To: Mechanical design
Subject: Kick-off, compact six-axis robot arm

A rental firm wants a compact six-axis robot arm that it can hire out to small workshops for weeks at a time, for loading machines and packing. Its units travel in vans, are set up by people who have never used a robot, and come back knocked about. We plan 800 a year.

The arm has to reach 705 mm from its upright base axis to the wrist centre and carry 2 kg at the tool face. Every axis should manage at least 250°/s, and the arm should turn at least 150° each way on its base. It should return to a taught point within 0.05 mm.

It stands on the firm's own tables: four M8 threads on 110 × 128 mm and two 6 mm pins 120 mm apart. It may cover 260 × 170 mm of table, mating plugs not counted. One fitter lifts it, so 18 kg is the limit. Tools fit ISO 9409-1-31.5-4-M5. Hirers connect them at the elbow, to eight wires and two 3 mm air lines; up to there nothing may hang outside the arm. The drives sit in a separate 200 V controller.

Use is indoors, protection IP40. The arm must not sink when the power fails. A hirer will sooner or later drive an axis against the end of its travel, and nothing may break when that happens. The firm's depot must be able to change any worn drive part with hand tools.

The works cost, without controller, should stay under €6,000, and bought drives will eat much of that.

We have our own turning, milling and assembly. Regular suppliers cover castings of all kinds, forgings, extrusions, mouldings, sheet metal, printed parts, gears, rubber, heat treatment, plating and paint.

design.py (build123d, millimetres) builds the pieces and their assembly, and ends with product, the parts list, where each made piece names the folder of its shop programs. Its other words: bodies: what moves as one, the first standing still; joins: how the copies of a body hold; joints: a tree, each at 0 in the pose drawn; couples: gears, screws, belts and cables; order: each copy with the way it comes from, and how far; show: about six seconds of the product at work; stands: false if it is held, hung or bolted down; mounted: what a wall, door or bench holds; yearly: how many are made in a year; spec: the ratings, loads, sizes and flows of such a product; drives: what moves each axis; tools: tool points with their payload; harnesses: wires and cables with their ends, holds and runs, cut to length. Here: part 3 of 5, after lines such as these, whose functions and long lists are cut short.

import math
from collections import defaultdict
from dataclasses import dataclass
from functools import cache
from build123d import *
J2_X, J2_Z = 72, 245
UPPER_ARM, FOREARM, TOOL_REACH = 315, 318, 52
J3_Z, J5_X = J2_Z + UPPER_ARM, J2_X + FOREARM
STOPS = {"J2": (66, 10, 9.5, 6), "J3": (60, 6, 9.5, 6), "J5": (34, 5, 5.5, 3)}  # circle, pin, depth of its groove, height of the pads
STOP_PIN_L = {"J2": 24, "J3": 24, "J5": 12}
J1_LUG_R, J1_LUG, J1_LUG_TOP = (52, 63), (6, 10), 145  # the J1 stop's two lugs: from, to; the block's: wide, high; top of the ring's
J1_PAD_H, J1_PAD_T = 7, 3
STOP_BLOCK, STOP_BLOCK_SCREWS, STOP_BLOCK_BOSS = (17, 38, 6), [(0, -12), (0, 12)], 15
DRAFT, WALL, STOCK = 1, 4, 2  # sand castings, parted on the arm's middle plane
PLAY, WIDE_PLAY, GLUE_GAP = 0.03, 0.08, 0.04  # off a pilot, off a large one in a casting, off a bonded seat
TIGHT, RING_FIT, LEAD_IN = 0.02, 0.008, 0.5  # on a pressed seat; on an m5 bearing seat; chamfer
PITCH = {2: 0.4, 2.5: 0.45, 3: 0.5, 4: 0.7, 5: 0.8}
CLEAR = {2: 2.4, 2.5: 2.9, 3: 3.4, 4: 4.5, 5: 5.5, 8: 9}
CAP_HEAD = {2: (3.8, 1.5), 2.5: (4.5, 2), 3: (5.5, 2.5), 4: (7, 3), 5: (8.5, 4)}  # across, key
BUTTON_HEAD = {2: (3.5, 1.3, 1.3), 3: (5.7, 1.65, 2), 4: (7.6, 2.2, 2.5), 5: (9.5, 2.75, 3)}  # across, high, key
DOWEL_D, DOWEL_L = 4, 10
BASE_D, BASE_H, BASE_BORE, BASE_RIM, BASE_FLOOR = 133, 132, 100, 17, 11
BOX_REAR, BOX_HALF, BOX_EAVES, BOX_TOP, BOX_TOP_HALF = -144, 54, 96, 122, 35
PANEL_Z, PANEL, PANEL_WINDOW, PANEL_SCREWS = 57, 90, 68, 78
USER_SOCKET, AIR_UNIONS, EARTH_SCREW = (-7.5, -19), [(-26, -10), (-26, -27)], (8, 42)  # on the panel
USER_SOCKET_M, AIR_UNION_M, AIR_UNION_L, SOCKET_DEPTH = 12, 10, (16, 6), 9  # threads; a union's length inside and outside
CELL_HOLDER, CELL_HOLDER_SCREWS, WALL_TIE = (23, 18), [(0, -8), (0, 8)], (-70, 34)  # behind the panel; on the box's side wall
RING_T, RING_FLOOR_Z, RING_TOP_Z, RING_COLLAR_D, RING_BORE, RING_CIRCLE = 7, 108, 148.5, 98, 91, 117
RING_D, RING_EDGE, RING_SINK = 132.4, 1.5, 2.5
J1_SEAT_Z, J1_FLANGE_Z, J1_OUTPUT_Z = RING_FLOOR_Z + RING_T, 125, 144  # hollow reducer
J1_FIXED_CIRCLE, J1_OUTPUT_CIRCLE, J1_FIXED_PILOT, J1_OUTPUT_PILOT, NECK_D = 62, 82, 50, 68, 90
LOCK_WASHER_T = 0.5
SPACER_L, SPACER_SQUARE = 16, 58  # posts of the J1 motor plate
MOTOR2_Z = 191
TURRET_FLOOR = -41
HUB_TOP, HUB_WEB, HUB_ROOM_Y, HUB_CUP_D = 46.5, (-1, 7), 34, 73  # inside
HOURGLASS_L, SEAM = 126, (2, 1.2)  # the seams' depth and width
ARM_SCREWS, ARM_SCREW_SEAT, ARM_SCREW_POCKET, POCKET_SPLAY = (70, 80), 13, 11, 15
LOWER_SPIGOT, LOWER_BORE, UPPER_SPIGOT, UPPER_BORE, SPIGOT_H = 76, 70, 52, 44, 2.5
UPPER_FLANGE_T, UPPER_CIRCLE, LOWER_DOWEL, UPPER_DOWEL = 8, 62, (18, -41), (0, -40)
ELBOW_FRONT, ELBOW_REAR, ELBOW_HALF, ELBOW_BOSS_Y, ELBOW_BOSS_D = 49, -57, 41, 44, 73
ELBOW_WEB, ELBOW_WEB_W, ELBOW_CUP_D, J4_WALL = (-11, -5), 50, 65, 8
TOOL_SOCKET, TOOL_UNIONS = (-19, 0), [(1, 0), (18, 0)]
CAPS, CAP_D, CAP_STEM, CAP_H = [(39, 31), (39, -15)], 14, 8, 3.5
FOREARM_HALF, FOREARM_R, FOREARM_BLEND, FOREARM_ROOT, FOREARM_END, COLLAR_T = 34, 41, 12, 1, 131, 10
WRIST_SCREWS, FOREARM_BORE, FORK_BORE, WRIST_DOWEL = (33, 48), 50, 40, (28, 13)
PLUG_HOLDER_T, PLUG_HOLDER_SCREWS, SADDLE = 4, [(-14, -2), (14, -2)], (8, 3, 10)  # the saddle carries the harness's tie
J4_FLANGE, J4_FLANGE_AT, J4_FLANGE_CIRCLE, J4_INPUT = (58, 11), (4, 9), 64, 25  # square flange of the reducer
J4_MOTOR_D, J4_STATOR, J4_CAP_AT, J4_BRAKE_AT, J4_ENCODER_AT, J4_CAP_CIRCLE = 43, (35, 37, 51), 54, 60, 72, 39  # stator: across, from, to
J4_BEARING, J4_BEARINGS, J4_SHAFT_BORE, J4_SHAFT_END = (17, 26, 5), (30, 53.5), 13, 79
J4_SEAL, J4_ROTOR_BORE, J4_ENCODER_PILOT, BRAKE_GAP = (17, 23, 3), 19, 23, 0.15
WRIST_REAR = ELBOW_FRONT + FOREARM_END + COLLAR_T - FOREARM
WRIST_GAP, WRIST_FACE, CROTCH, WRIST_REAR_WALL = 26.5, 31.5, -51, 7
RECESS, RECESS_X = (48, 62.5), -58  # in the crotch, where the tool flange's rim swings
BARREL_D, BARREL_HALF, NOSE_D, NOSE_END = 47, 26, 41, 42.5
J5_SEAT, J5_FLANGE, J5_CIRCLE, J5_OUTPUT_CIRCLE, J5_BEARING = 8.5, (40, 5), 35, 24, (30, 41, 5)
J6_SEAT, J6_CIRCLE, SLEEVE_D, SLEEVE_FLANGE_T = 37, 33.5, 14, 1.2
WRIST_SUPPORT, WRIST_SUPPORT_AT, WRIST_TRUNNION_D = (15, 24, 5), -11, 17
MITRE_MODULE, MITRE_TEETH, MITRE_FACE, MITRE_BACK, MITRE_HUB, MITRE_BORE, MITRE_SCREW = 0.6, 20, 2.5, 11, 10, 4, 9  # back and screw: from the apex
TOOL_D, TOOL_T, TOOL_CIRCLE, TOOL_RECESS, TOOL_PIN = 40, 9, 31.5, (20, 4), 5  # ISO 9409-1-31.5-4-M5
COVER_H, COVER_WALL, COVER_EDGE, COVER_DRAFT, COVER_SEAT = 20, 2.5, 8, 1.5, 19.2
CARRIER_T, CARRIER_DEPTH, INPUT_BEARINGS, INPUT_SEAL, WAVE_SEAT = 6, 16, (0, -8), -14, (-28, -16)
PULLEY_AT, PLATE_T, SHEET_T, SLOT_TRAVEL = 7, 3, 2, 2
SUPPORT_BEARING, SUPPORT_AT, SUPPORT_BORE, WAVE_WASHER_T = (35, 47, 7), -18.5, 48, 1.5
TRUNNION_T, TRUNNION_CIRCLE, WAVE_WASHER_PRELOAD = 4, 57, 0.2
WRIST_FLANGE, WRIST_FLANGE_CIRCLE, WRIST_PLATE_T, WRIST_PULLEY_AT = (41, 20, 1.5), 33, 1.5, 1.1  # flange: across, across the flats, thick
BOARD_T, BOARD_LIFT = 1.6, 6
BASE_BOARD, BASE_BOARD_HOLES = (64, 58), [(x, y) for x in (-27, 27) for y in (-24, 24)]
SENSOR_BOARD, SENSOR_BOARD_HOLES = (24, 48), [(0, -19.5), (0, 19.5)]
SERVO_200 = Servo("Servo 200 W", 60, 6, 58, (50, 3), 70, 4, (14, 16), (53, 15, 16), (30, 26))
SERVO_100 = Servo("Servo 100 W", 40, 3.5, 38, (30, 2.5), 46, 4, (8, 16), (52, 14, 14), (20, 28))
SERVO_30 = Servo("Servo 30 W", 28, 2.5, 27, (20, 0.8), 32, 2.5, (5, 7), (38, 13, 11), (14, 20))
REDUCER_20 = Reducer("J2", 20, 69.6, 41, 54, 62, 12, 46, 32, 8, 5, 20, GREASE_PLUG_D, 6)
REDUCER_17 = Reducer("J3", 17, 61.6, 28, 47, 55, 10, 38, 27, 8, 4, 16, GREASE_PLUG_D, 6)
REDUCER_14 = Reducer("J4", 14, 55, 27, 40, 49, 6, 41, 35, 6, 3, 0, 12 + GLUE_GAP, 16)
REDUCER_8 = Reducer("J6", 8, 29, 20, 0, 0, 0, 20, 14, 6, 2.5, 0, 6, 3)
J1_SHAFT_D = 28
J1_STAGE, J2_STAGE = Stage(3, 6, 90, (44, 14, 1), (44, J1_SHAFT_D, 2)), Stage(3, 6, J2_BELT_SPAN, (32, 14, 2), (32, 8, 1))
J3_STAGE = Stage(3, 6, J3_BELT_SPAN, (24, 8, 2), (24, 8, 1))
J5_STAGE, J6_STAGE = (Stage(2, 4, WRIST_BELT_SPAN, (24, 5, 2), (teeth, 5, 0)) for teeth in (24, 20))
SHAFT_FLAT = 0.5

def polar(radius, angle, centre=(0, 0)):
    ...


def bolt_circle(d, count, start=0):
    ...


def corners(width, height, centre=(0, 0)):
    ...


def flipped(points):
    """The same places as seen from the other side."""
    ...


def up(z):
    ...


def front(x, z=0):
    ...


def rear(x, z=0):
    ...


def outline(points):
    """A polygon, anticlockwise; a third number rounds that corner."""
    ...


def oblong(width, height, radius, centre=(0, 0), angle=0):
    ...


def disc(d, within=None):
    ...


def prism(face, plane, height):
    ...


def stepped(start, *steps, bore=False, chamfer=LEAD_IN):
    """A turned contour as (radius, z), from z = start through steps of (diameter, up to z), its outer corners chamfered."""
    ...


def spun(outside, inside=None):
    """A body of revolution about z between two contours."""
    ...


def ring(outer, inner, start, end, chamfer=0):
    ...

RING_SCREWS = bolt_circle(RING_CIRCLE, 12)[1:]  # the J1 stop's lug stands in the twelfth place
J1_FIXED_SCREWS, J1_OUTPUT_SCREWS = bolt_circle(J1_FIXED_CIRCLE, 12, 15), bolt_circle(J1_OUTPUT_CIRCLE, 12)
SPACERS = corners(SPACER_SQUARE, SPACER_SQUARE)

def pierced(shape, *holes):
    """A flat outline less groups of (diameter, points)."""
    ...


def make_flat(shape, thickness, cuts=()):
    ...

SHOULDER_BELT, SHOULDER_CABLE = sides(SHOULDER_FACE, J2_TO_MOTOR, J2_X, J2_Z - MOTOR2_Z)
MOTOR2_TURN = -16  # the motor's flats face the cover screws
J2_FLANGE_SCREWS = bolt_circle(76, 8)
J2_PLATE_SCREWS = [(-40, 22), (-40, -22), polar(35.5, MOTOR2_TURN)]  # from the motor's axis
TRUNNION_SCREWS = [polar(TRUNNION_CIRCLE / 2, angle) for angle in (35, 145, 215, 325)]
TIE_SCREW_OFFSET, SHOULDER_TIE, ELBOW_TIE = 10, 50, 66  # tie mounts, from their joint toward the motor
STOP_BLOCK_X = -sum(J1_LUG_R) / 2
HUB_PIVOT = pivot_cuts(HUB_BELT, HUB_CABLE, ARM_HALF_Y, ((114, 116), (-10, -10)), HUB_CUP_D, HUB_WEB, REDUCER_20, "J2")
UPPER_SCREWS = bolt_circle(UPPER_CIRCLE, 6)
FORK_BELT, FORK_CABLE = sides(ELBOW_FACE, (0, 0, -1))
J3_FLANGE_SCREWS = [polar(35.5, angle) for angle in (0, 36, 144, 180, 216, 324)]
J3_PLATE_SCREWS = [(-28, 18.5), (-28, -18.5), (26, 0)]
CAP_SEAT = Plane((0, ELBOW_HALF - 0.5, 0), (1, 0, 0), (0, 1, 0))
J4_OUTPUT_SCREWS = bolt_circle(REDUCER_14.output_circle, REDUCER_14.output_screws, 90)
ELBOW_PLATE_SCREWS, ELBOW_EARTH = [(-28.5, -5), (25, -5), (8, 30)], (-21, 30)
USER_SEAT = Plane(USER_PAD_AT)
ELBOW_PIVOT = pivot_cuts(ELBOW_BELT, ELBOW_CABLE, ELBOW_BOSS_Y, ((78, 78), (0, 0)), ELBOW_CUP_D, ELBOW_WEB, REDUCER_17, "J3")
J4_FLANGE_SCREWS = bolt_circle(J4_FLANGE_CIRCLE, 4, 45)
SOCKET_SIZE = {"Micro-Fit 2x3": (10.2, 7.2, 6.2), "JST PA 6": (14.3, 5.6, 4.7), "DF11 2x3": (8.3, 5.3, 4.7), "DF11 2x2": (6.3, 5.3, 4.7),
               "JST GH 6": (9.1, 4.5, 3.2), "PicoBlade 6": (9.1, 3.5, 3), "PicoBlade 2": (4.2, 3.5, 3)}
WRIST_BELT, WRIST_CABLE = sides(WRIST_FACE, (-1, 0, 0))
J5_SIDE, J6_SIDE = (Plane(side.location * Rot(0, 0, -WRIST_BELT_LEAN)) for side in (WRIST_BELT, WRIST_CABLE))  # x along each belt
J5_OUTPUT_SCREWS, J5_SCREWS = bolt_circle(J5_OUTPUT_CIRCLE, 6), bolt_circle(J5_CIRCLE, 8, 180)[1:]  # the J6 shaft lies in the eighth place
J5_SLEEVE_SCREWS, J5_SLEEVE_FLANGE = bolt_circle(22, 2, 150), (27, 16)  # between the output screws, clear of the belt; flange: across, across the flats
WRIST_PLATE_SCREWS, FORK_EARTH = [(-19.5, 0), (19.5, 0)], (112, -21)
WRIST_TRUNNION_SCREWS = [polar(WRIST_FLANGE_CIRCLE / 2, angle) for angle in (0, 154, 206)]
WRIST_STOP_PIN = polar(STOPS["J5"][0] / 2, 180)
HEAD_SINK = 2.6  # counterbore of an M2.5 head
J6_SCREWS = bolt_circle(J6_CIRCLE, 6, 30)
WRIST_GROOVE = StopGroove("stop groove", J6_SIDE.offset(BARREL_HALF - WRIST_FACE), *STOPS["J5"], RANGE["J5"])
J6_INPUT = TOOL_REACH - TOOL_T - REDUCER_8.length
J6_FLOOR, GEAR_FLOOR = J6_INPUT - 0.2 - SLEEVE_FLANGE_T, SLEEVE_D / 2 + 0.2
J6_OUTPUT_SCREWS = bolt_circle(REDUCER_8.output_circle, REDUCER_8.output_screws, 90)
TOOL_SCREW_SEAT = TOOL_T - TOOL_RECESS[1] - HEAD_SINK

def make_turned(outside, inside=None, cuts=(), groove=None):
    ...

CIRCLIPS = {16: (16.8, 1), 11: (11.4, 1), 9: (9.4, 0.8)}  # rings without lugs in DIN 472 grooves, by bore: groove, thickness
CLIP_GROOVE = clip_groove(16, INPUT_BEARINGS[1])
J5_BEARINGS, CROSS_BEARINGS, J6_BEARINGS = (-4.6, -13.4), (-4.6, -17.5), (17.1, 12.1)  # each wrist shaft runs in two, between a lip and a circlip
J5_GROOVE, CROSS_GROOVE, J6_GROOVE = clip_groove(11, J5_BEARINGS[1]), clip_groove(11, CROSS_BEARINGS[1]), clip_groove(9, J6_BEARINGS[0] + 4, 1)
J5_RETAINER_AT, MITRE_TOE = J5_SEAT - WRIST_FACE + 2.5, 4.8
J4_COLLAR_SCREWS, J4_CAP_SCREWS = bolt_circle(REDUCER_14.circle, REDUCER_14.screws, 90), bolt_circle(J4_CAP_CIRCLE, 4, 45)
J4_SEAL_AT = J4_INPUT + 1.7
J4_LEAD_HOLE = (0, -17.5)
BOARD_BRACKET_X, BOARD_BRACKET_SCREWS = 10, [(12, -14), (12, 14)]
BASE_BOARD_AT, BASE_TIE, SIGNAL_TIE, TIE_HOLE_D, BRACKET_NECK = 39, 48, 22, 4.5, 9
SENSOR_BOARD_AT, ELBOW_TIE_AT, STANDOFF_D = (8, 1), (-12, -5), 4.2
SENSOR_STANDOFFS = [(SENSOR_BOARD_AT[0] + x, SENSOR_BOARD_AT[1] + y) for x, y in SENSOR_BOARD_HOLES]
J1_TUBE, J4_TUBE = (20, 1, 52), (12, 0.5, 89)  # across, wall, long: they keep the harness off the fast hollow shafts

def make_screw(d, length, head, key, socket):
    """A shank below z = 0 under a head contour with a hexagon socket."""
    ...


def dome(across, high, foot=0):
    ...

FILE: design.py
def make_flanged_screw(d, length, flange):
    across, high, key = BUTTON_HEAD[d]
    return make_screw(d, length, [(flange / 2, 0), (flange / 2, 0.5), *dome(max(across, 0.7 * flange), high + 0.3, 0.8)], key, 0.6 * high)


def make_set_screw(d, length):
    return make_screw(d, length, [], d / 2, 1.5)


def make_ring(outer, inner, start, end, chamfer=0):
    with BuildPart() as part:
        add(ring(outer, inner, start, end, chamfer))
    return part.part


def make_inner_ring(bore, outside, width):
    race, land = (bore + share * (outside - bore) for share in (0.2, 0.32))
    return make_turned(stepped(0, (land, 0.3 * width), (race, 0.7 * width), (land, width), chamfer=0), stepped(0, (bore, width), bore=True, chamfer=0.2))


def make_outer_ring(bore, outside, width):
    """With its balls and seals."""
    balls, seal, land = (bore + share * (outside - bore) + 0.06 for share in (0.2, 0.32, 0.68))
    inside = stepped(0, (land, 0.3), (seal, 0.3 * width + 0.03), (balls, 0.7 * width - 0.03), (seal, width - 0.3), (land, width), bore=True, chamfer=0)
    return make_turned(stepped(0, (outside, width), chamfer=0.2), inside)


def make_shaft_seal(bore, outside, width):
    """Its rubber coat and lip are drawn as fitted"""
    r, hollow = bore / 2, outside / 2 - 1.2
    return make_turned(stepped(0, (outside, width), chamfer=0.3), [(hollow, 0), (hollow, width - 1.3), (r + 0.9, width - 1.3), (r + 0.9, 0.5), (r, 0.5), (r, 1.5), (r + 0.3, width)])


V_RING_L = 5.2


def make_v_ring():
    """It is stretched over the J4 cable tube; its lip presses on the wave generator's hub, and is drawn a little into it"""
    r = J4_TUBE[0] / 2
    return make_turned([(r + 2.5, 0), (r + 3, 3), (r + 1, 3), (r + 3.2, V_RING_L - 0.4), (r + 3.2, V_RING_L)], [(r - 0.2, 0), (r - 0.2, 3.2), (r + 2.4, V_RING_L)])


def make_circlip(bore):
    across, thick = CIRCLIPS[bore]
    with BuildPart() as clip:
        add(ring(across - 0.1, 0.8 * bore, 0, thick))
        with Locations((bore / 2, 0)):
            Box(6, 3, 4, mode=Mode.SUBTRACT)
    return clip.part


def make_o_ring(bore):
    with BuildPart() as seal:
        Torus(bore / 2 + 0.5, 0.5)
    return seal.part


def make_hex_spacer(d, length, depth, stud):
    with BuildPart() as spacer:
        with BuildSketch():
            RegularPolygon(CAP_HEAD[d][0] / 2, 6, major_radius=False)
        extrude(amount=length)
        add(ring(d, 0, -stud, 0))
        add(ring(d, 0, length - depth, length), mode=Mode.SUBTRACT)
    return spacer.part


def make_nut(d, height):
    with BuildPart() as nut:
        with BuildSketch():
            RegularPolygon(CAP_HEAD[d][0] / 2, 6, major_radius=False)
            Circle(d / 2, mode=Mode.SUBTRACT)
        extrude(amount=height)
    return nut.part


def make_stop_pin(joint, thread):
    """With a tapped hole to pull it out by."""
    with BuildPart() as pin:
        add(ring(STOPS[joint][1] + TIGHT / 2, 0, -STOP_PIN_L[joint], 0, 0.4))
        add(ring(thread, 0, -1.2 * thread, 0), mode=Mode.SUBTRACT)
    return pin.part


def make_wave_washer(outer, inner, strip=0.4, waves=3):
    """3 high when free; drawn as fitted, and a little into the bearing that it presses"""
    rise = WAVE_WASHER_T + WAVE_WASHER_PRELOAD - strip
    rims = [Edge.make_spline([Vector(*polar(d / 2, angle), rise * math.sin(math.radians(waves * angle / 2)) ** 2) for angle in range(0, 360, 10)], periodic=True)
            for d in (outer, inner)]
    with BuildPart() as washer:
        add(Solid.extrude(Face.make_surface_from_curves(*rims), (0, 0, strip)))
    return washer.part


BUSH_GRIP = 3


def make_cable_bush():
    """It sits over the tube's end, and has a rounded mouth."""
    d, wall, _ = J4_TUBE
    r, bore = (d + GLUE_GAP) / 2, d / 2 - wall - 0.1
    return make_turned(stepped(-BUSH_GRIP, (d + 3, 2), chamfer=0.3), [(r, -BUSH_GRIP), (r, 0), (bore, 0), (bore, 0.7), (bore + 0.4, 1.6), (bore + 1.3, 2)])


CELL_D, CELL_L, CELL_AT, HOLDER, HOLDER_FLOOR = 14.5, 25.2, 12.3, (17, 34, 14.7), 3  # IEC 14250 (1/2 AA)
CELL_IN_HOLDER = Pos(0, 0, CELL_AT) * Rot(90, 0, 0)


def make_cell_holder():
    with BuildPart() as holder:
        add(prism(oblong(*HOLDER[:2], 1), Plane.XY, HOLDER[2]))
        add(CELL_IN_HOLDER * ring(CELL_D + 0.04, 0, -CELL_L / 2, CELL_L / 2), mode=Mode.SUBTRACT)
        add(plain_holes(CELL_HOLDER_SCREWS, CLEAR[3], 0, HOLDER_FLOOR), mode=Mode.SUBTRACT)
        add(prism(oblong(CELL_D - 2, CELL_L - 1, 1), up(HOLDER_FLOOR), HOLDER[2]), mode=Mode.SUBTRACT)
    return holder.part


def make_stop_buffer():
    return make_flat(outline(corners(J1_LUG_R[1] - J1_LUG_R[0], J1_PAD_H)), J1_PAD_T)


def make_plug(d, length=3):
    """Its ribs are drawn pressed flat"""
    return make_turned(stepped(-length, (d + 0.09, 0), (d + 1.2, 0.6), chamfer=0.2))


TIE_MOUNT_H = 3.9


def make_tie_mount():
    with BuildPart() as mount:
        add(prism(pierced(oblong(10, 17, 2, (0, 6)), (CLEAR[3], [(0, TIE_SCREW_OFFSET)])), Plane.XY, 2))
        add(prism(oblong(10, 5, 2), Plane.XY, TIE_MOUNT_H))
        Box(6, 13.6, 5.6, mode=Mode.SUBTRACT)
    return mount.part


def make_wall_tie_mount():
    with BuildPart() as mount:
        add(prism(oblong(10, 5, 2), Plane.XY, TIE_MOUNT_H))
        Box(6, 13.6, 5.6, mode=Mode.SUBTRACT)
        add(prism(oblong(19, 19, 2), Plane.XY, 1))
    return mount.part


def d_section(d):
    """A shaft or bore with its flat toward +y."""
    return disc(d, outline(corners(d + 2, d + 2, (0, -1 - SHAFT_FLAT))))


def plain_holes(points, d, start, end):
    return [Pos(point) * ring(d, 0, min(start, end), max(start, end)) for point in points]


def threads(points, d, start, end, male=False):
    return [{"male": male, "d": d, "pitch": PITCH.get(d, 1), "from": [*p, start], "to": [*p, end]} for p in points]


def make_pulley(stage, teeth, bore, flanges):
    r, width, start = stage.radius(teeth), stage.pulley_width, 0 if flanges else 0.8
    with BuildPart() as pulley:
        with BuildSketch(up(start)):
            Circle(r)
            with PolarLocations(r - 0.08 * stage.pitch, teeth):
                Circle(0.3 * stage.pitch, mode=Mode.SUBTRACT)
        extrude(amount=width - start)
        for z in (0, width - 0.8)[:flanges]:
            add(ring(2 * r + 1.5 * stage.pitch, 0, z, z + 0.8))
        add(prism(d_section(bore + 0.01), Plane.XY, width), mode=Mode.SUBTRACT)
        add(ring(bore + 0.01, 0, start, start + 0.6), mode=Mode.SUBTRACT)
        add(prism(disc(3), Plane((0, 0, width / 2), (0, 0, 1), (0, 1, 0)), r + 1), mode=Mode.SUBTRACT)
    return pulley.part


def round_pulleys(stage, lift):
    """The outline that lies at a height over both pulleys; the driven one is at the origin."""
    driven, motor = (stage.radius(pulley[0]) + lift for pulley in (stage.driven, stage.motor))
    angle, far = 90 + math.degrees(math.asin((motor - driven) / stage.span)), (stage.span, 0)
    with BuildSketch() as sketch:
        with BuildLine():
            first = ThreePointArc(polar(driven, angle), (-driven, 0), polar(driven, -angle))
            second = ThreePointArc(polar(motor, -angle, far), polar(motor, 0, far), polar(motor, angle, far))
            Line(first @ 1, second @ 0)
            Line(second @ 1, first @ 0)
        make_face()
    return sketch.face()


def make_belt(stage):
    """Its teeth are drawn on the two free spans"""
    inside, count = round_pulleys(stage, 0.01), int(stage.span / stage.pitch) - 5
    with BuildPart() as belt:
        with BuildSketch(up(1.2)):
            add(round_pulleys(stage, 0.4 * stage.pitch))
            add(inside, mode=Mode.SUBTRACT)
            with Locations([span @ (0.5 + (k - (count - 1) / 2) * stage.pitch / span.length) for span in inside.edges().filter_by(GeomType.LINE) for k in range(count)]):
                Circle(0.3 * stage.pitch)
        extrude(amount=stage.width)
    return belt.part


def mitre_gap(share):
    """The gap between two teeth, at a share of the cone distance: the 20 degree involute of the back cone, with 0.05 of backlash."""
    cone, pressure = MITRE_MODULE * MITRE_TEETH / math.sqrt(2), math.radians(20)
    flank = []
    for height in (-1.25, -0.8, -0.4, 0, 0.4, 0.8, 1.3):
        r = cone + height * MITRE_MODULE
        roll = math.acos(min(1, cone * math.cos(pressure) / r))
        half = (math.pi * MITRE_MODULE + 0.05) / (4 * cone) + math.tan(roll) - roll - math.tan(pressure) + pressure
        flank.append((share * (r * math.cos(half) - cone), share * r * math.sin(half)))
    pitch_r = share * MITRE_MODULE * MITRE_TEETH / 2
    return Plane((pitch_r, 0, pitch_r), (1, 0, -1), (1, 0, 1)) * outline(flipped(flank) + flank[::-1])


def make_mitre_gear():
    """The apex of its pitch cone is the origin."""
    r = MITRE_MODULE * MITRE_TEETH / 2
    tip, root = ((r + rise, r - rise) for rise in (height * MITRE_MODULE / math.sqrt(2) for height in (1, -1.5)))
    toe = [tuple(v * (1 - MITRE_FACE / (r * math.sqrt(2))) for v in corner) for corner in (root, tip)]
    gap = Solid.make_loft([mitre_gap(share).outer_wire() for share in (0.55, 1.1)], True)
    with BuildPart() as gear:
        add(spun([*toe, tip, root, (MITRE_HUB / 2, root[1]), (MITRE_HUB / 2, MITRE_BACK)], stepped(toe[0][1], (MITRE_BORE, MITRE_BACK), bore=True, chamfer=0.1)))
        add([Rot(0, 0, 360 * k / MITRE_TEETH) * gap for k in range(MITRE_TEETH)], mode=Mode.SUBTRACT)
        add(prism(disc(2.5), Plane((0, 0, MITRE_SCREW), (0, 0, 1), (0, 1, 0)), MITRE_HUB), mode=Mode.SUBTRACT)
    return gear.part


def make_servo_frame(servo):
    length, (rotor_d, rotor_l) = servo.lengths[0], servo.rotor
    with BuildPart() as frame:
        add(prism(pierced(oblong(servo.square, servo.square, servo.corner), (servo.screw, bolt_circle(servo.circle, 4, 45))), Plane.XY, -6))
        add(spun(stepped(-length, (servo.body_d, 0), servo.pilot, chamfer=0.3)))
        add(spun(stepped(-length, (servo.shaft[0] + 0.06, -12 - rotor_l), (rotor_d + 0.8, -10), (servo.shaft[0] + 0.06, 4), chamfer=0)), mode=Mode.SUBTRACT)
    return frame.part


def make_servo_rotor(servo):
    (d, out), (rotor_d, rotor_l) = servo.shaft, servo.rotor
    with BuildPart() as rotor:
        add(spun(stepped(-sum(servo.lengths[:2]) - 2, (d, -11 - rotor_l), (rotor_d, -11), (d, servo.pilot[1]), chamfer=0)))
        add(prism(d_section(d), Plane.XY, out))
    return rotor.part


def make_servo_brake(servo):
    return make_ring(servo.body_d - 2, servo.shaft[0] + 0.4, -sum(servo.lengths[:2]), -servo.lengths[0], 0.5)


POWER_PLUG = {SERVO_200: "Micro-Fit 2x3", SERVO_100: "JST PA 6", SERVO_30: "DF11 2x3"}  # 600 V 5 A; 250 V 3 A; 250 V 2 A
ENCODER_PLUG = "JST GH 6"


def servo_sockets(servo):
    """The mouths of the power and the encoder socket: on the side of the largest motor's cap, and on the back of the others."""
    back = -sum(servo.lengths)
    if servo is SERVO_200:
        return [Plane((-17, y, back + 8), (0, 1, 0), (-1, 0, 0)) for y in (-5.5, 10)]
    return [Plane((x, 0, back), (0, 1, 0), (0, 0, -1)) for x in (2, -6)]


def make_servo_encoder(servo):
    back, top = -sum(servo.lengths), -sum(servo.lengths[:2])
    with BuildPart() as cap:
        add(prism(disc(0.85 * servo.body_d, outline(corners(60, 60, (13, 0)))), up(back), top - back))
        add(ring(servo.shaft[0] + 0.4, 0, top - 2.5, top), mode=Mode.SUBTRACT)
        for plane, plug in zip(servo_sockets(servo), (POWER_PLUG[servo], ENCODER_PLUG)):
            add(prism(outline(corners(*SOCKET_SIZE[plug][:2])), plane, -SOCKET_SIZE[plug][2]), mode=Mode.SUBTRACT)
    return cap.part


def reducer_sizes(reducer):
    """Pitch diameter, the output flange's thickness, and how far the output stands out of the housing."""
    return round(2.54 * reducer.size), round(0.35 * reducer.length), {REDUCER_14: 6, REDUCER_8: 3}.get(reducer, 1.5)


def make_circular_spline(reducer):
    """The housing: the rigid toothed ring and the cross roller bearing's outer race."""
    pitch_d, thick, proud = reducer_sizes(reducer)
    end, race = proud - reducer.length, thick - reducer.length
    pilot = [(reducer.pilot - PLAY, 1.5)] if reducer.pilot else []
    with BuildPart() as housing:
        add(spun(stepped(end, (reducer.d - PLAY, 0), *pilot, chamfer=0.3)))
        if reducer is REDUCER_14:
            add(prism(pierced(oblong(J4_FLANGE[0], *J4_FLANGE), (CLEAR[3], J4_FLANGE_SCREWS)), up(end), J4_FLANGE_AT[1] - J4_FLANGE_AT[0]))
        if reducer is REDUCER_8:
            add(prism(pierced(disc(37.5), (CLEAR[2], J6_SCREWS)), up(end), J6_INPUT - J6_SEAT - end))
        add(spun(stepped(end, (reducer.output_d + 0.1, race - 2.55), (reducer.output_d + 4.1, race + 0.05), (min(pitch_d, reducer.output_d) + 0.6, race + 1),
                         (pitch_d + 0.6, 2), chamfer=0)), mode=Mode.SUBTRACT)
        if reducer.pilot:
            add(plain_holes(bolt_circle(reducer.circle, reducer.screws, 90), 3, -9, 0), mode=Mode.SUBTRACT)
            add(ring(reducer.pilot + 2.9, reducer.pilot, -0.8, 0), mode=Mode.SUBTRACT)
    return housing.part


def make_flexspline(reducer):
    """The thin toothed cup, with the output flange and the cross roller bearing's inner race."""
    pitch_d, thick, _ = reducer_sizes(reducer)
    face, race = -reducer.length, thick - reducer.length
    start, pilot = (face - 3, [(reducer.output_pilot - PLAY, face)]) if reducer.output_pilot else (face, [])
    outside = stepped(start, *pilot, (reducer.output_d - PLAY, race - 2.5), (reducer.output_d + 4, race), (0.7 * pitch_d, race + 1.3), (pitch_d, -0.5), chamfer=0.2)
    with BuildPart() as cup:
        add(spun(outside, stepped(start, (reducer.centre, race + 1.9), (pitch_d - 1.2, -0.5), bore=True, chamfer=0)))
        add(plain_holes(output_holes(reducer), reducer.output_screw, face, race - 1), mode=Mode.SUBTRACT)
    return cup.part


def output_holes(reducer):
    return bolt_circle(reducer.output_circle, reducer.output_screws, 90)


def make_wave_generator(reducer):
    pitch_d = reducer_sizes(reducer)[0]
    hub_l = min(12, 0.8 * reducer.size)
    with BuildPart() as wave:
        add(spun(stepped(-hub_l, (reducer.shaft + 8, -1 - 0.4 * reducer.size), (pitch_d - 1.4, -1), (reducer.shaft + 4, 0), chamfer=0.3)))
        add(prism(d_section(reducer.shaft + 0.01), Plane.XY, -hub_l), mode=Mode.SUBTRACT)
        add(ring(reducer.shaft + 0.01, 0, -3, 0), mode=Mode.SUBTRACT)
    return wave.part


J1_PLATE_Z = RING_FLOOR_Z - SPACER_L - PLATE_T
J1_RACE_Z, J1_HUB_Z = (130, 135), J1_OUTPUT_Z - 5


def make_j1_circular_spline():
    outside = stepped(J1_SEAT_Z - 5, (J1_FIXED_PILOT - PLAY, J1_SEAT_Z), (70, J1_RACE_Z[0]), (74, J1_RACE_Z[1]), (70, J1_HUB_Z - 1), chamfer=0.3)
    with BuildPart() as housing:
        add(spun(outside, stepped(J1_SEAT_Z - 5, (J1_SHAFT_D + 2.06, 122), (52, J1_HUB_Z - 1), bore=True, chamfer=0)))
        add(plain_holes(J1_FIXED_SCREWS, 3, J1_SEAT_Z, J1_SEAT_Z + 7), mode=Mode.SUBTRACT)
    return housing.part


def make_j1_flexspline():
    """Hat type, with the output ring and the cross roller bearing's outer race."""
    outside = stepped(J1_FLANGE_Z, (NECK_D - 0.5, J1_OUTPUT_Z), (J1_OUTPUT_PILOT - PLAY, J1_OUTPUT_Z + 2), chamfer=0.3)
    inside = stepped(J1_FLANGE_Z, (70.1, J1_RACE_Z[0] - 0.05), (74.1, J1_RACE_Z[1] + 0.05), (70.1, J1_HUB_Z), (J1_TUBE[0] + GLUE_GAP, J1_HUB_Z + 3), bore=True, chamfer=0)
    with BuildPart() as output:
        add(spun(outside, inside + [(16, J1_OUTPUT_Z + 2)]))
        add(ring(51.4, 50.2, 123, J1_HUB_Z))
        add(plain_holes(J1_OUTPUT_SCREWS, CLEAR[3], J1_FLANGE_Z, J1_OUTPUT_Z), mode=Mode.SUBTRACT)
    return output.part


def make_j1_wave_generator():
    foot = J1_PLATE_Z + PULLEY_AT - 1
    with BuildPart() as wave:
        add(prism(d_section(J1_SHAFT_D), up(foot), RING_FLOOR_Z - foot))
        add(spun(stepped(RING_FLOOR_Z, (J1_SHAFT_D + 2, 123), (50, 131), (J1_SHAFT_D + 2, J1_HUB_Z - 1), chamfer=0.3)))
        add(ring(J1_TUBE[0] + 1.5, 0, foot, J1_HUB_Z), mode=Mode.SUBTRACT)
    return wave.part


def make_stator(d, start, end, bore):
    """A frameless stator: the stack, with an end winding drawn at its far end only."""
    return make_turned(stepped(start, (d - GLUE_GAP, end - 2), (d - 1.5, end), chamfer=0.3), stepped(start, (bore, end - 2), (bore + 2, end), bore=True, chamfer=0.3))


J4_ENCODER_SCREWS, BRAKE_DISC = bolt_circle(28, 2), (J4_BRAKE_AT + 2.5, J4_BRAKE_AT + 4)


def make_j4_brake():
    """It has a pilot on each face: one goes into the bearing's seat, and the encoder sits on the other."""
    start, end = J4_BEARINGS[1] + J4_BEARING[2], J4_ENCODER_AT + 1
    with BuildPart() as brake:
        add(spun(stepped(start, (J4_BEARING[1] - PLAY, J4_BRAKE_AT), (J4_MOTOR_D, J4_BRAKE_AT + 2), (33, J4_ENCODER_AT), (J4_ENCODER_PILOT - PLAY, end), chamfer=0.3),
                 stepped(start, (23.5, start + 0.5), (20.8, BRAKE_DISC[0] - BRAKE_GAP), (28.8, BRAKE_DISC[1] + BRAKE_GAP), (20.8, end), bore=True, chamfer=0)))
        add(plain_holes(J4_CAP_SCREWS, CLEAR[2], J4_BRAKE_AT, J4_BRAKE_AT + 2), mode=Mode.SUBTRACT)
        add(plain_holes(J4_ENCODER_SCREWS, 2, J4_ENCODER_AT - 5, J4_ENCODER_AT), mode=Mode.SUBTRACT)
        add(prism(Pos(J4_LEAD_HOLE) * oblong(7, 14, 3.2, (0, -4.5)), up(J4_BRAKE_AT), J4_ENCODER_AT - J4_BRAKE_AT), mode=Mode.SUBTRACT)
    return brake.part


def make_brake_disc(outside, bore, round_from):
    """The friction disc on its hub; the D bore is round for the 1.2 next to the shaft's shoulder."""
    with BuildPart() as hub:
        add(spun(outside))
        add(prism(d_section(bore + 0.01), up(outside[0][1]), 10), mode=Mode.SUBTRACT)
        add(ring(bore + 0.01, 0, round_from, round_from + 1.2), mode=Mode.SUBTRACT)
    return hub.part


def make_j4_brake_disc():
    at = J4_BRAKE_AT + 2
    return make_brake_disc(stepped(at, (20, BRAKE_DISC[0]), (28, BRAKE_DISC[1]), (20, at + 6), chamfer=0), REDUCER_14.shaft, at)

def make_j4_encoder():
    with BuildPart() as encoder:
        add(spun(stepped(J4_ENCODER_AT, (33, J4_ENCODER_AT + 8)), stepped(J4_ENCODER_AT, (J4_ENCODER_PILOT, J4_ENCODER_AT + 6), (17, J4_ENCODER_AT + 8), bore=True, chamfer=0)))
        add(plain_holes(J4_ENCODER_SCREWS, CLEAR[2], J4_ENCODER_AT, J4_ENCODER_AT + 8), mode=Mode.SUBTRACT)
    return encoder.part


def make_flanged_socket(kind):
    with BuildPart() as socket:
        add(prism(pierced(oblong(kind.square, kind.square, 3), (CLEAR[3], [(x - kind.at[0], y - kind.at[1]) for x, y in kind.screws])), Plane.XY, 2))
        add(ring(kind.body, 0, -SOCKET_DEPTH, 10, 0.5))
        add(ring(kind.body - 3.5, 0, 3, 10), mode=Mode.SUBTRACT)
        add(plain_holes(kind.pins, 1.2, 3, 8))
    return socket.part


def make_panel_socket(thread, below, across, above, bore, pins):
    """It screws into the panel, with its hexagon on z = 0."""
    with BuildPart() as fitting:
        with BuildSketch():
            RegularPolygon(across / 2, 6, major_radius=False)
        extrude(amount=2.5)
        add(ring(thread, 0, -below, above, 0.4))
        add(ring(bore, 0, 1, above), mode=Mode.SUBTRACT)
        add(plain_holes(pins, 0.8, 1, above - 2))
    return fitting.part


HOSE_D, HOSE_BORE = 3, 2


def make_air_union():
    inside, outside = AIR_UNION_L
    with BuildPart() as union:
        with BuildSketch():
            RegularPolygon(AIR_UNION_M / 2 + 1, 6, major_radius=False)
        extrude(amount=3)
        add(spun(stepped(-inside, (8, 2 - inside), (AIR_UNION_M, outside - 2), (8, outside), chamfer=0.4)))
        add(spun(stepped(-inside, (HOSE_D, 10 - inside), (HOSE_BORE, outside - 10), (HOSE_D, outside), chamfer=0)), mode=Mode.SUBTRACT)
    return union.part


J5_OUTPUT_AT = WRIST_GAP - J5_SEAT
J5_CUP_L = BARREL_HALF - J5_SEAT - J5_BEARING[2]


def make_j5_circular_spline():
    with BuildPart() as spline:
        add(ring(J5_FLANGE[0] - PLAY, 28.5, 0, J5_FLANGE[1], 0.3))
        add(plain_holes(J5_SCREWS, CLEAR[2.5], 0, J5_FLANGE[1]), mode=Mode.SUBTRACT)
    return spline.part


def make_j5_flexspline():
    """The cup on its hub, which the fork holds; the input passes through it."""
    with BuildPart() as cup:
        add(spun(stepped(0.4, (28, J5_CUP_L), (J5_BEARING[0] + TIGHT / 2, J5_OUTPUT_AT), chamfer=0.2),
                 stepped(0.4, (27.2, J5_CUP_L - 0.5), (SLEEVE_D, J5_OUTPUT_AT), bore=True, chamfer=0)))
        add(plain_holes(J5_OUTPUT_SCREWS, 2.5, J5_CUP_L - 0.5, J5_OUTPUT_AT), mode=Mode.SUBTRACT)
    return cup.part


def make_j5_wave_generator():
    """Its screw draws the hub against the inner ring of the shaft's bearing."""
    seat, end = (z + WRIST_FACE - J5_SEAT for z in (J5_RETAINER_AT, J5_BEARINGS[1]))
    with BuildPart() as wave:
        add(spun(stepped(0.6, (27, J5_FLANGE[1]), (10, 6.5), (6.8, end), chamfer=0.2)))
        add(prism(d_section(5), Plane.XY, end), mode=Mode.SUBTRACT)
        add([ring(7, 0, 0, seat), ring(5, 0, end - 1.5, end)], mode=Mode.SUBTRACT)
    return wave.part


# ================================================================ where each copy sits, and the order of assembly
PLACES, BODIES, JOINS = defaultdict(list), defaultdict(list), []
FLIP = Rot(180, 0, 0)
SHOULDER_AT, HUB_AT, J3_AT, J5_AT = Pos(0, 0, MOTOR2_Z), Pos(J2_X, 0, J2_Z), Pos(J2_X, 0, J3_Z), Pos(J5_X, 0, J3_Z)
HOURGLASS_AT, FOREARM_AT = HUB_AT * Pos(0, 0, HUB_TOP), J3_AT * Pos(ELBOW_FRONT, 0, 0)
J1_BELT = Location((0, 0, J1_PLATE_Z), (0, 0, 180))
J2_BELT, J2_CABLE = SHOULDER_AT * SHOULDER_BELT.location, SHOULDER_AT * SHOULDER_CABLE.location
J3_BELT, J3_CABLE = J3_AT * FORK_BELT.location, J3_AT * FORK_CABLE.location
J5_BELT, J6_BELT = J5_AT * J5_SIDE.location, J5_AT * J6_SIDE.location
J4_AXIS, J6_AXIS = FOREARM_AT * front(0).location, J5_AT * front(0).location
PANEL_AT, ELBOW_REAR_AT = rear(BOX_REAR, PANEL_Z).location, J3_AT * rear(ELBOW_REAR).location
BOARD_BRACKET_AT = Pos(BOARD_BRACKET_X, 0, J1_PLATE_Z) * FLIP
PLUG_HOLDER_AT, USER_SEAT_AT = J4_AXIS * Pos(0, 0, FOREARM_END + COLLAR_T + SPIGOT_H), J3_AT * USER_SEAT.location
BATTERY_BOARD_AT = BOARD_BRACKET_AT * front(SHEET_T + BOARD_LIFT, BASE_BOARD_AT).location
SENSOR_BOARD_PLACE = ELBOW_REAR_AT * Pos(*SENSOR_BOARD_AT, -BOARD_LIFT) * FLIP
ELBOW_EARTH_AT, BASE_EARTH_AT = ELBOW_REAR_AT * Pos(*ELBOW_EARTH), PANEL_AT * Pos(*EARTH_SCREW) * FLIP
FORK_EARTH_AT = J5_AT * WRIST_CABLE.location * Pos(*FORK_EARTH)
CELL_HOLDER_AT = PANEL_AT * Pos(*CELL_HOLDER) * FLIP
WALL_TIE_AT = Plane((WALL_TIE[0], WALL - BOX_HALF, WALL_TIE[1]), (1, 0, 0), (0, 1, 0)).location
BELT_DRIVES = {  # frame, stage, motor, its turn about its axis, the body that carries it, pulley height, plate thickness
    "J1": (J1_BELT, J1_STAGE, SERVO_200, 0, "base", PULLEY_AT, PLATE_T),
    "J2": (J2_BELT, J2_STAGE, SERVO_200, MOTOR2_TURN + 180, "shoulder", PULLEY_AT, PLATE_T),
    "J3": (J3_BELT, J3_STAGE, SERVO_100, 0, "upper arm", PULLEY_AT, PLATE_T),
    "J5": (J5_BELT, J5_STAGE, SERVO_30, 0, "forearm", WRIST_PULLEY_AT, WRIST_PLATE_T),
    "J6": (J6_BELT, J6_STAGE, SERVO_30, 0, "forearm", WRIST_PULLEY_AT, WRIST_PLATE_T),
}
MOTOR_AT = {joint: frame * Pos(stage.span, 0) * Rot(0, 0, turn) for joint, (frame, stage, _, turn, *_) in BELT_DRIVES.items()}
NAMED = {}  # copies that the joints, drives and harness refer to


def point(place, *local):
    return [round(v, 3) for v in (place * Pos(*local)).position]


def heading(place, *local):
    return [round(v, 5) for v in (place * Pos(*local)).position - place.position]


def spots(place, points, z=0, turn=Rot()):
    return [place * Pos(x, y, z) * turn for x, y in points]


def last(piece):
    return f"{piece}-{len(PLACES[piece])}"


def put(piece, body, places, way=1, travel=40, join=None, name=None, **how):
    """Places copies and gives their step. They come from their own +z or -z side, or from a direction; join is (piece, kind)."""
    places, copies = places if isinstance(places, list) else [places], []
    for place in places:
        PLACES[piece].append(place)
        copies.append(last(piece))
    BODIES[body] += copies
    JOINS.extend([copy, last(join[0]), join[1]] for copy in copies if join)
    NAMED[name] = copies[0]
    return {"put": copies, **(how or {"from": heading(places[0], 0, 0, way) if isinstance(way, int) else list(way), "travel": travel})}


def unit(first, *others):
    """The parts of one bought unit go in together."""
    return {**first, "put": [copy for step in (first, *others) for copy in step["put"]]}


def aside(name, way, travel, *steps):
    """A group that is built on the bench and then put in."""
    return [{"group": name, "steps": list(steps)}, {"put": ["@" + name], "from": list(way), "travel": travel}]


def bearing(size, place, outer_body, inner_body, way=1, outer_join=None, inner_join=None):
    return unit(put(f"Bearing {size} outer ring", outer_body, place, way, 70, outer_join), put(f"Bearing {size} inner ring", inner_body, place, join=inner_join))


def reducer_unit(joint, place, housing, output, way):
    return unit(put(f"{joint} circular spline", housing, place, way, 70), put(f"{joint} flexspline", output, place), put(f"{joint} wave generator", f"{joint} input", place))


def pulley_name(stage, teeth, bore, flanges):
    return f"Pulley {teeth}T {stage.pitch}GT bore {bore}" + (" plain", " one flange", "")[flanges]


def pulley(joint, body, place, kind, way=1):
    _, stage, *_, height, _ = BELT_DRIVES[joint]
    seat, screw = place * Pos(0, 0, height), stage.pitch + 1
    return [put(pulley_name(stage, *kind), body, seat, way, name=f"{body} pulley"),
            put(f"Set screw M3x{screw}", body, seat * Pos(0, kind[1] / 2 - SHAFT_FLAT + screw, stage.pulley_width / 2) * Rot(-90, 0, 0), travel=18)]


def motor_unit(joint, plate_screws, *extras):
    """The motor on its slotted plate, and the belt. That of J1 is looped on first, and the motor's pulley rises into it behind the panel window."""
    frame, stage, servo, _, body, height, plate_t = BELT_DRIVES[joint]
    plate, motor, small = frame * Pos(stage.span, 0), MOTOR_AT[joint], servo is SERVO_30
    hung = joint == "J1"
    belt = put(f"{joint} belt", body, frame * Pos(0, 0, height), in_place="wound")  # endless: it slides on over the pulley's open side
    steps = [
        *aside(f"{joint} motor unit", heading(frame, 0, 0, -1 if hung else 1), 120,
               put("Wrist motor plate" if small else f"{joint} motor plate", body, plate),
               unit(put(f"{servo.name} stator", body, motor, -1, name=f"{joint} stator"), put(f"{servo.name} rotor", f"{joint} rotor", motor, name=f"{joint} rotor"),
                    put(f"{servo.name} brake", body, motor), put(f"{servo.name} encoder", body, motor, name=f"{joint} encoder")),
               put("Screw M2.5x6" if small else "Button screw M4x8", body, spots(motor, bolt_circle(servo.circle, 4, 45), plate_t)),
               *pulley(joint, f"{joint} rotor", motor, stage.motor), *extras),
        put("Flanged screw M3x6" if small else "Flanged screw M4x10", body, spots(plate, plate_screws, 0, FLIP) if hung else spots(plate, plate_screws, plate_t), travel=110),
    ]
    return [belt, *steps] if hung else [*steps, belt]


def stop_pads(place, groove, body, link):
    depth, *ends = groove.levels[0]
    return put(f"Stop pad {groove.width}", body, spots(place * groove.plane.location, [polar(groove.circle / 2, angle) for angle in ends], -depth), join=(link, "glue"))


def borne_shaft(piece, body, housing, place, size, seats, way):
    """A shaft with a bearing pressed on from each end, which goes into its housing as one."""
    return aside(f"{body} shaft", heading(place, 0, 0, way), 50, put(piece, body, place),
                 *[bearing(size, place * Pos(0, 0, z), housing, body, side, inner_join=(piece, "press")) for z, side in zip(seats, (1, -1))])


def mitre_gear(body, apex):
    return [put("Mitre gear", body, apex, -1, name=f"{body} gear"),
            put("Set screw M2.5x3", body, apex * Pos(0, MITRE_BORE / 2 - SHAFT_FLAT + 3, MITRE_SCREW) * Rot(-90, 0, 0), travel=18)]


def earth_screw(body, place):
    """The ring lug lies on the washer; its thickness is left out"""
    return [put("Earth lock washer", body, place), put("Button screw M4x8", body, place * Pos(0, 0, LOCK_WASHER_T), name=f"{body} earth")]


def pivot(reducer, belt, cable, casting, fork, link, flange_screws, web, output_screw, trunnion_name):
    """J2 or J3: the reducer module goes in from the belt side, the trunnion with its bearing from the other."""
    joint, shaft = reducer.name, f"{reducer.name} input"
    seat = belt * Pos(0, 0, -CARRIER_DEPTH)
    output = seat * Pos(0, 0, -reducer.length) * FLIP
    return [
        *aside(f"{joint} reducer module", heading(belt, 0, 0, 1), 80,
               put(f"{joint} carrier", fork, belt),
               *borne_shaft("Input shaft", shaft, fork, belt, 688, INPUT_BEARINGS, -1),
               put("Circlip", fork, belt * Pos(0, 0, CLIP_GROOVE[1] + 0.05), -1),
               put("Shaft seal", fork, belt * Pos(0, 0, INPUT_SEAL), -1, join=(f"{joint} carrier", "press")),
               *aside(f"{joint} reducer", heading(belt, 0, 0, -1), 50, reducer_unit(joint, seat, fork, link, -1), put(f"{joint} O-ring", fork, seat * Pos(0, 0, -0.4))),
               put("Screw M3x25", fork, spots(belt, bolt_circle(reducer.circle, reducer.screws, 90), CARRIER_T - 3.5)),
               put("Flanged screw M3x6", shaft, belt * Pos(0, 0, WAVE_SEAT[0]) * FLIP),
               put("Grease plug", link, output * Pos(0, 0, 3), join=(f"{joint} flexspline", "press"))),
        put("Screw M3x12", fork, spots(belt, flange_screws, CARRIER_T)),
        *pulley(joint, shaft, belt, BELT_DRIVES[joint][1].driven),
        put(output_screw, link, spots(output, output_holes(reducer), web[1] - web[0]), travel=80),
        *aside(f"{joint} trunnion", heading(cable, 0, 0, 1), 40,
               put(trunnion_name, fork, cable),
               bearing(6807, cable * Pos(0, 0, SUPPORT_AT), link, fork, -1, inner_join=(trunnion_name, "press"))),
        put("Screw M4x12", fork, spots(cable, TRUNNION_SCREWS, TRUNNION_T)),
        put(f"{joint} stop pin", fork, cable * Pos(-STOPS[joint][0] / 2, 0, TRUNNION_T), join=(casting, "press")),
    ]


def wave_washer(cable, link):
    return put("Wave washer", link, cable * Pos(0, 0, SUPPORT_AT - WAVE_WASHER_T))


def tie_mount(cable, body, along):
    return [put("Tie mount", body, cable * Pos(along, 0)), put("Button screw M3x6", body, cable * Pos(along, TIE_SCREW_OFFSET, 2))]


def board(piece, body, place, holes):
    return [put("Board spacer", body, spots(place, holes, -BOARD_LIFT)), put("Nut M3", body, spots(place, holes, -BOARD_LIFT - SHEET_T, FLIP), travel=30),
            put(piece, body, place), put("Button screw M3x6", body, spots(place, holes, BOARD_T))]


def cover(piece, gasket, casting, body, place, *screws, **how):
    return [put(gasket, body, place, join=(casting, "glue")), put(piece, body, place, **how),
            *[put(screw, body, spots(place, points, seat)) for screw, points, seat in screws]]


def lobed_covers(kind, casting, body, belt, cable, points):
    return [*cover(f"{kind} belt cover", f"{kind} gasket", casting, body, belt, ("Cover screw M4x18", points[:2], COVER_SEAT), ("Cover screw M4x25", points[2:], COVER_SEAT)),
            *cover(f"{kind} cable cover", f"{kind} gasket", casting, body, cable, ("Cover screw M4x25", flipped(points), COVER_SEAT))]


ORIGIN, ABOVE, AHEAD, BEHIND = Pos(0, 0, 0), (0, 0, 1), (1, 0, 0), (-1, 0, 0)
J4_OUTPUT_AT, J5_REDUCER_AT = J4_AXIS * Pos(0, 0, J4_INPUT - REDUCER_14.length), J5_AT * WRIST_BELT.offset(J5_SEAT - WRIST_FACE).location
J4_TUBE_AT, J5_INPUT_AT = J4_OUTPUT_AT * Pos(0, 0, -BUSH_GRIP), J5_AT * WRIST_BELT.location
CROSS_SHAFT_AT = J5_AT * WRIST_CABLE.location * Rot(0, 0, 180 / MITRE_TEETH)
STOP_BLOCK_AT = SHOULDER_AT * Pos(STOP_BLOCK_X, 0, TURRET_FLOOR) * FLIP
# Screws and set screws go in with medium thread locker. It crazes PC-ABS, so those of the covers have a nylon patch, and get 0.45 N m.
# Stop pins and the outer rings in the wrist body are pressed in with retaining compound.
ORDER = [
    put("Base", "base", ORIGIN),
    put("Wall tie mount", "base", WALL_TIE_AT, join=("Base", "glue"), path=[[0, 30, 0], [0, 0, -60]]),
    *aside("J1 reducer module", ABOVE, 70,
           put("J1 ring", "base", ORIGIN),
           reducer_unit("J1", ORIGIN, "base", "shoulder", 1),
           put("Screw M3x12", "base", spots(ORIGIN, J1_FIXED_SCREWS, RING_FLOOR_Z, FLIP)),
           put("J1 cable tube", "shoulder", Pos(0, 0, J1_HUB_Z + 3 - J1_TUBE[2]), travel=70, join=("J1 flexspline", "glue")),
           *pulley("J1", "J1 input", Pos(0, 0, J1_PLATE_Z), J1_STAGE.driven, -1),
           put("Hex post", "base", spots(ORIGIN, SPACERS, RING_FLOOR_Z, FLIP))),
    put("Ring screw M5x16", "base", spots(ORIGIN, RING_SCREWS, BASE_H + RING_T - RING_SINK)),
    *aside("shoulder", ABOVE, 40,
           put("Shoulder", "shoulder", SHOULDER_AT),
           put("Stop block", "shoulder", STOP_BLOCK_AT),
           put("Button screw M5x12", "shoulder", spots(STOP_BLOCK_AT, STOP_BLOCK_SCREWS, -3)),
           *[put("Stop buffer", "shoulder", STOP_BLOCK_AT * Pos(0, 0, J1_LUG[1] - J1_PAD_H / 2) * Rot(angle, 0, 0) * Pos(0, 0, J1_LUG[0] / 2), travel=15, join=("Stop block", "glue"))
             for angle in (90, -90)]),
    put("Screw M3x25", "shoulder", spots(ORIGIN, J1_OUTPUT_SCREWS, J1_FLANGE_Z, FLIP), travel=160),
    *motor_unit("J1", corners(SPACER_SQUARE, SPACER_SQUARE, (-J1_STAGE.span, 0)),
                put("Board bracket", "base", BOARD_BRACKET_AT),
                put("Button screw M3x6", "base", spots(BOARD_BRACKET_AT, BOARD_BRACKET_SCREWS, SHEET_T), travel=80),
                *board("Battery board", "base", BATTERY_BOARD_AT, BASE_BOARD_HOLES)),

    *aside("hub", ABOVE, 100,
           put("Upper arm hub", "upper arm", HUB_AT),
           stop_pads(HUB_AT, HUB_PIVOT[-1], "upper arm", "Upper arm hub"),
           wave_washer(J2_CABLE, "upper arm"),
           put("Dowel", "upper arm", HOURGLASS_AT * Pos(*LOWER_DOWEL, -DOWEL_L / 2), join=("Upper arm hub", "press"))),
    *pivot(REDUCER_20, J2_BELT, J2_CABLE, "Shoulder", "shoulder", "upper arm", J2_FLANGE_SCREWS, HUB_WEB, "Screw M5x16", "Trunnion"),
    *motor_unit("J2", J2_PLATE_SCREWS),
    *tie_mount(J2_CABLE, "shoulder", SHOULDER_TIE),

    *aside("upper arm", ABOVE, 40,
           put("Hourglass", "upper arm", HOURGLASS_AT),
           put("Dowel", "upper arm", HOURGLASS_AT * Pos(*UPPER_DOWEL, HOURGLASS_L - DOWEL_L / 2), join=("Hourglass", "press")),
           put("Elbow fork", "upper arm", J3_AT),
           put("Screw M4x16", "upper arm", spots(HOURGLASS_AT, UPPER_SCREWS, HOURGLASS_L - UPPER_FLANGE_T, FLIP), travel=140)),
    *[put("Arm screw M5x25", "upper arm", HOURGLASS_AT * Pos(x, y, ARM_SCREW_SEAT), path=[[0, 0, 50], [x, y, 0]]) for x, y in corners(*ARM_SCREWS)],

    *aside("elbow and forearm", ABOVE, 120,
           put("Elbow housing", "elbow", J3_AT),
           stop_pads(J3_AT, ELBOW_PIVOT[-1], "elbow", "Elbow housing"),
           wave_washer(J3_CABLE, "elbow"),
           put("Round cap", "elbow", spots(J3_AT * CAP_SEAT.location, flipped(CAPS)), join=("Elbow housing", "press")),
           *aside("forearm", AHEAD, 30,
                  put("Forearm", "forearm", FOREARM_AT),
                  *aside("J4 drive", BEHIND, 100,
                         put("J4 motor collar", "forearm", J4_AXIS),
                         bearing(6803, J4_AXIS * Pos(0, 0, J4_BEARINGS[0]), "forearm", "J4 input"),
                         put("J4 stator", "forearm", J4_AXIS, join=("J4 motor collar", "glue"), name="J4 stator"),
                         *aside("J4 rotor", AHEAD, 60,
                                put("J4 rotor shaft", "J4 input", J4_AXIS, join=("Bearing 6803 inner ring", "press")),
                                put("J4 rotor", "J4 input", J4_AXIS, travel=60, join=("J4 rotor shaft", "glue"), name="J4 rotor")),
                         put("J4 shaft seal", "forearm", J4_AXIS * Pos(0, 0, J4_SEAL_AT), -1, join=("J4 motor collar", "press")),
                         put("J4 motor cap", "forearm", J4_AXIS),
                         bearing(6803, J4_AXIS * Pos(0, 0, J4_BEARINGS[1]), "forearm", "J4 input", inner_join=("J4 rotor shaft", "press")),
                         unit(put("J4 brake", "forearm", J4_AXIS), put("J4 brake disc", "J4 input", J4_AXIS, join=("J4 rotor shaft", "glue"))),
                         put("Screw M2x12", "forearm", spots(J4_AXIS, J4_CAP_SCREWS, J4_BRAKE_AT + 2)),
                         unit(put("J4 encoder", "forearm", J4_AXIS), put("J4 encoder ring", "J4 input", J4_AXIS, join=("J4 rotor shaft", "glue"))),
                         put("Screw M2x12", "forearm", spots(J4_AXIS, J4_ENCODER_SCREWS, J4_ENCODER_AT + 8)),
                         *aside("J4 reducer", BEHIND, 40, reducer_unit("J4", J4_AXIS * Pos(0, 0, J4_INPUT), "forearm", "elbow", -1),
                                put("V-ring", "elbow", J4_OUTPUT_AT * Pos(0, 0, reducer_sizes(REDUCER_14)[1] + 1.9)),
                                put("J4 O-ring", "forearm", J4_AXIS * Pos(0, 0, J4_INPUT - 0.4))),
                         put("Screw M3x12", "forearm", spots(J4_AXIS, J4_COLLAR_SCREWS, J4_INPUT + 5), travel=70),
                         put("J4 cable tube", "elbow", J4_TUBE_AT, -1, 100, ("J4 flexspline", "glue")),
                         *[put("Cable bush", "elbow", J4_TUBE_AT * mouth, join=("J4 cable tube", "glue")) for mouth in (FLIP, Pos(0, 0, J4_TUBE[2]))]),
                  put("Screw M3x12", "forearm", spots(J4_AXIS, J4_FLANGE_SCREWS, J4_FLANGE_AT[0], FLIP))),
           put("Screw M3x12", "elbow", spots(J4_AXIS, J4_OUTPUT_SCREWS, -J4_WALL, FLIP), travel=115)),
    *pivot(REDUCER_17, J3_BELT, J3_CABLE, "Elbow fork", "upper arm", "elbow", J3_FLANGE_SCREWS, ELBOW_WEB, "Screw M4x12", "Elbow trunnion"),
    *motor_unit("J3", J3_PLATE_SCREWS),
    *tie_mount(J3_CABLE, "upper arm", ELBOW_TIE),
    *aside("sensor bracket", BEHIND, 40,
           put("Elbow bracket", "elbow", ELBOW_REAR_AT),
           put("Clinch standoff", "elbow", spots(ELBOW_REAR_AT, SENSOR_STANDOFFS, SHEET_T, FLIP), -1, join=("Elbow bracket", "press")),
           put("Sensor board", "elbow", SENSOR_BOARD_PLACE),
           put("Button screw M3x6", "elbow", spots(SENSOR_BOARD_PLACE, SENSOR_BOARD_HOLES, BOARD_T))),
    put("Button screw M3x6", "elbow", spots(ELBOW_REAR_AT, ELBOW_PLATE_SCREWS, SHEET_T)),
    *earth_screw("elbow", ELBOW_EARTH_AT),

    put("Long dowel", "forearm", J4_AXIS * Pos(*WRIST_DOWEL, FOREARM_END - DOWEL_L / 2), join=("Forearm", "press")),
    put("Wrist collar", "forearm", J4_AXIS * Pos(0, 0, FOREARM_END)),
    put("Plug holder", "forearm", PLUG_HOLDER_AT),
    put("Button screw M3x10", "forearm", spots(PLUG_HOLDER_AT, PLUG_HOLDER_SCREWS, PLUG_HOLDER_T)),
    put("Wrist fork", "forearm", J5_AT, AHEAD),
    put("Screw M4x25", "forearm", spots(J6_AXIS, corners(*WRIST_SCREWS), WRIST_REAR + WRIST_REAR_WALL), travel=175),
    put("Access plug", "forearm", spots(J6_AXIS, corners(*WRIST_SCREWS), RECESS_X), travel=15, join=("Wrist fork", "press")),
    *aside("wrist body", AHEAD, 60,
           put("Wrist body", "wrist", J5_AT),
           *aside("J6 input", AHEAD, 50,
                  put("J6 bearing sleeve", "wrist", J6_AXIS, join=("Wrist body", "press")),
                  *borne_shaft("J6 input shaft", "J6 input", "wrist", J6_AXIS, 684, J6_BEARINGS, 1),
                  put("Circlip 9", "wrist", J6_AXIS * Pos(0, 0, J6_GROOVE[1] + 0.05)),
                  *mitre_gear("J6 input", J6_AXIS)),
           reducer_unit("J6", J6_AXIS * Pos(0, 0, J6_INPUT) * Rot(0, 180, 0), "wrist", "flange", -1),
           put("Screw M2x8", "wrist", spots(J6_AXIS, J6_SCREWS, J6_SEAT + 3)),
           put("Tool flange", "flange", J6_AXIS * Pos(0, 0, TOOL_REACH - TOOL_T)),
           put("Screw M2.5x6", "flange", spots(J6_AXIS, J6_OUTPUT_SCREWS, TOOL_REACH - TOOL_T + TOOL_SCREW_SEAT)),
           reducer_unit("J5", J5_REDUCER_AT, "wrist", "forearm", 1),
           put("Screw M2.5x10", "wrist", spots(J5_REDUCER_AT, J5_SCREWS, J5_FLANGE[1])),
           bearing("30x41", J5_REDUCER_AT * Pos(0, 0, J5_CUP_L), "wrist", "forearm", 1, ("Wrist body", "press"), ("J5 flexspline", "press")),
           put("Shim ring", "forearm", J5_REDUCER_AT * Pos(0, 0, J5_CUP_L + J5_BEARING[2])),
           bearing(6802, J6_BELT * Pos(0, 0, WRIST_SUPPORT_AT), "wrist", "forearm", outer_join=("Wrist body", "press")),
           stop_pads(J5_AT, WRIST_GROOVE, "wrist", "Wrist body")),
    *aside("J5 input", heading(J5_BELT, 0, 0, 1), 30,
           put("J5 bearing sleeve", "forearm", J5_INPUT_AT),
           *borne_shaft("J5 input shaft", "J5 input", "forearm", J5_INPUT_AT, 685, J5_BEARINGS, -1),
           put("Circlip 11", "forearm", J5_INPUT_AT * Pos(0, 0, J5_GROOVE[1] + 0.05), -1),
           *pulley("J5", "J5 input", J5_INPUT_AT, J5_STAGE.driven)),
    put("Screw M2.5x8", "forearm", spots(J5_INPUT_AT, J5_OUTPUT_SCREWS, -HEAD_SINK)),
    put("Screw M2x5", "forearm", spots(J5_INPUT_AT, J5_SLEEVE_SCREWS, SLEEVE_FLANGE_T)),
    put("Flanged screw M2x5", "J5 input", J5_INPUT_AT * Pos(0, 0, J5_RETAINER_AT) * FLIP, travel=60),
    put("Wrist grease plug", "wrist", J5_INPUT_AT * Pos(0, 0, GEAR_FLOOR - WRIST_FACE) * FLIP, travel=60, join=("Wrist body", "press")),
    *aside("wrist trunnion", heading(J6_BELT, 0, 0, 1), 40,
           put("Wrist trunnion", "forearm", J6_BELT),
           *borne_shaft("J6 cross shaft", "J6 cross", "forearm", CROSS_SHAFT_AT, 685, CROSS_BEARINGS, -1),
           put("Circlip 11", "forearm", J6_BELT * Pos(0, 0, CROSS_GROOVE[1] + 0.05), -1),
           *mitre_gear("J6 cross", CROSS_SHAFT_AT * Pos(0, 0, -WRIST_FACE)),
           *pulley("J6", "J6 cross", CROSS_SHAFT_AT, J6_STAGE.driven)),
    put("Button screw M3x6", "forearm", spots(J6_BELT, WRIST_TRUNNION_SCREWS, WRIST_FLANGE[2])),
    put("J5 stop pin", "forearm", spots(J6_BELT, [WRIST_STOP_PIN], WRIST_FLANGE[2]), join=("Wrist fork", "press")),
    *motor_unit("J5", WRIST_PLATE_SCREWS),
    *motor_unit("J6", WRIST_PLATE_SCREWS),
    *earth_screw("forearm", FORK_EARTH_AT),

    # The tool's wires and hoses are drawn out through their holes and connected there.
    put("User socket", "elbow", USER_SEAT_AT * Pos(*TOOL_SOCKET), name="tool socket"),
    *[put("Air union", "elbow", USER_SEAT_AT * Pos(*at), name=f"tool air {k}") for k, at in enumerate(TOOL_UNIONS, 1)],
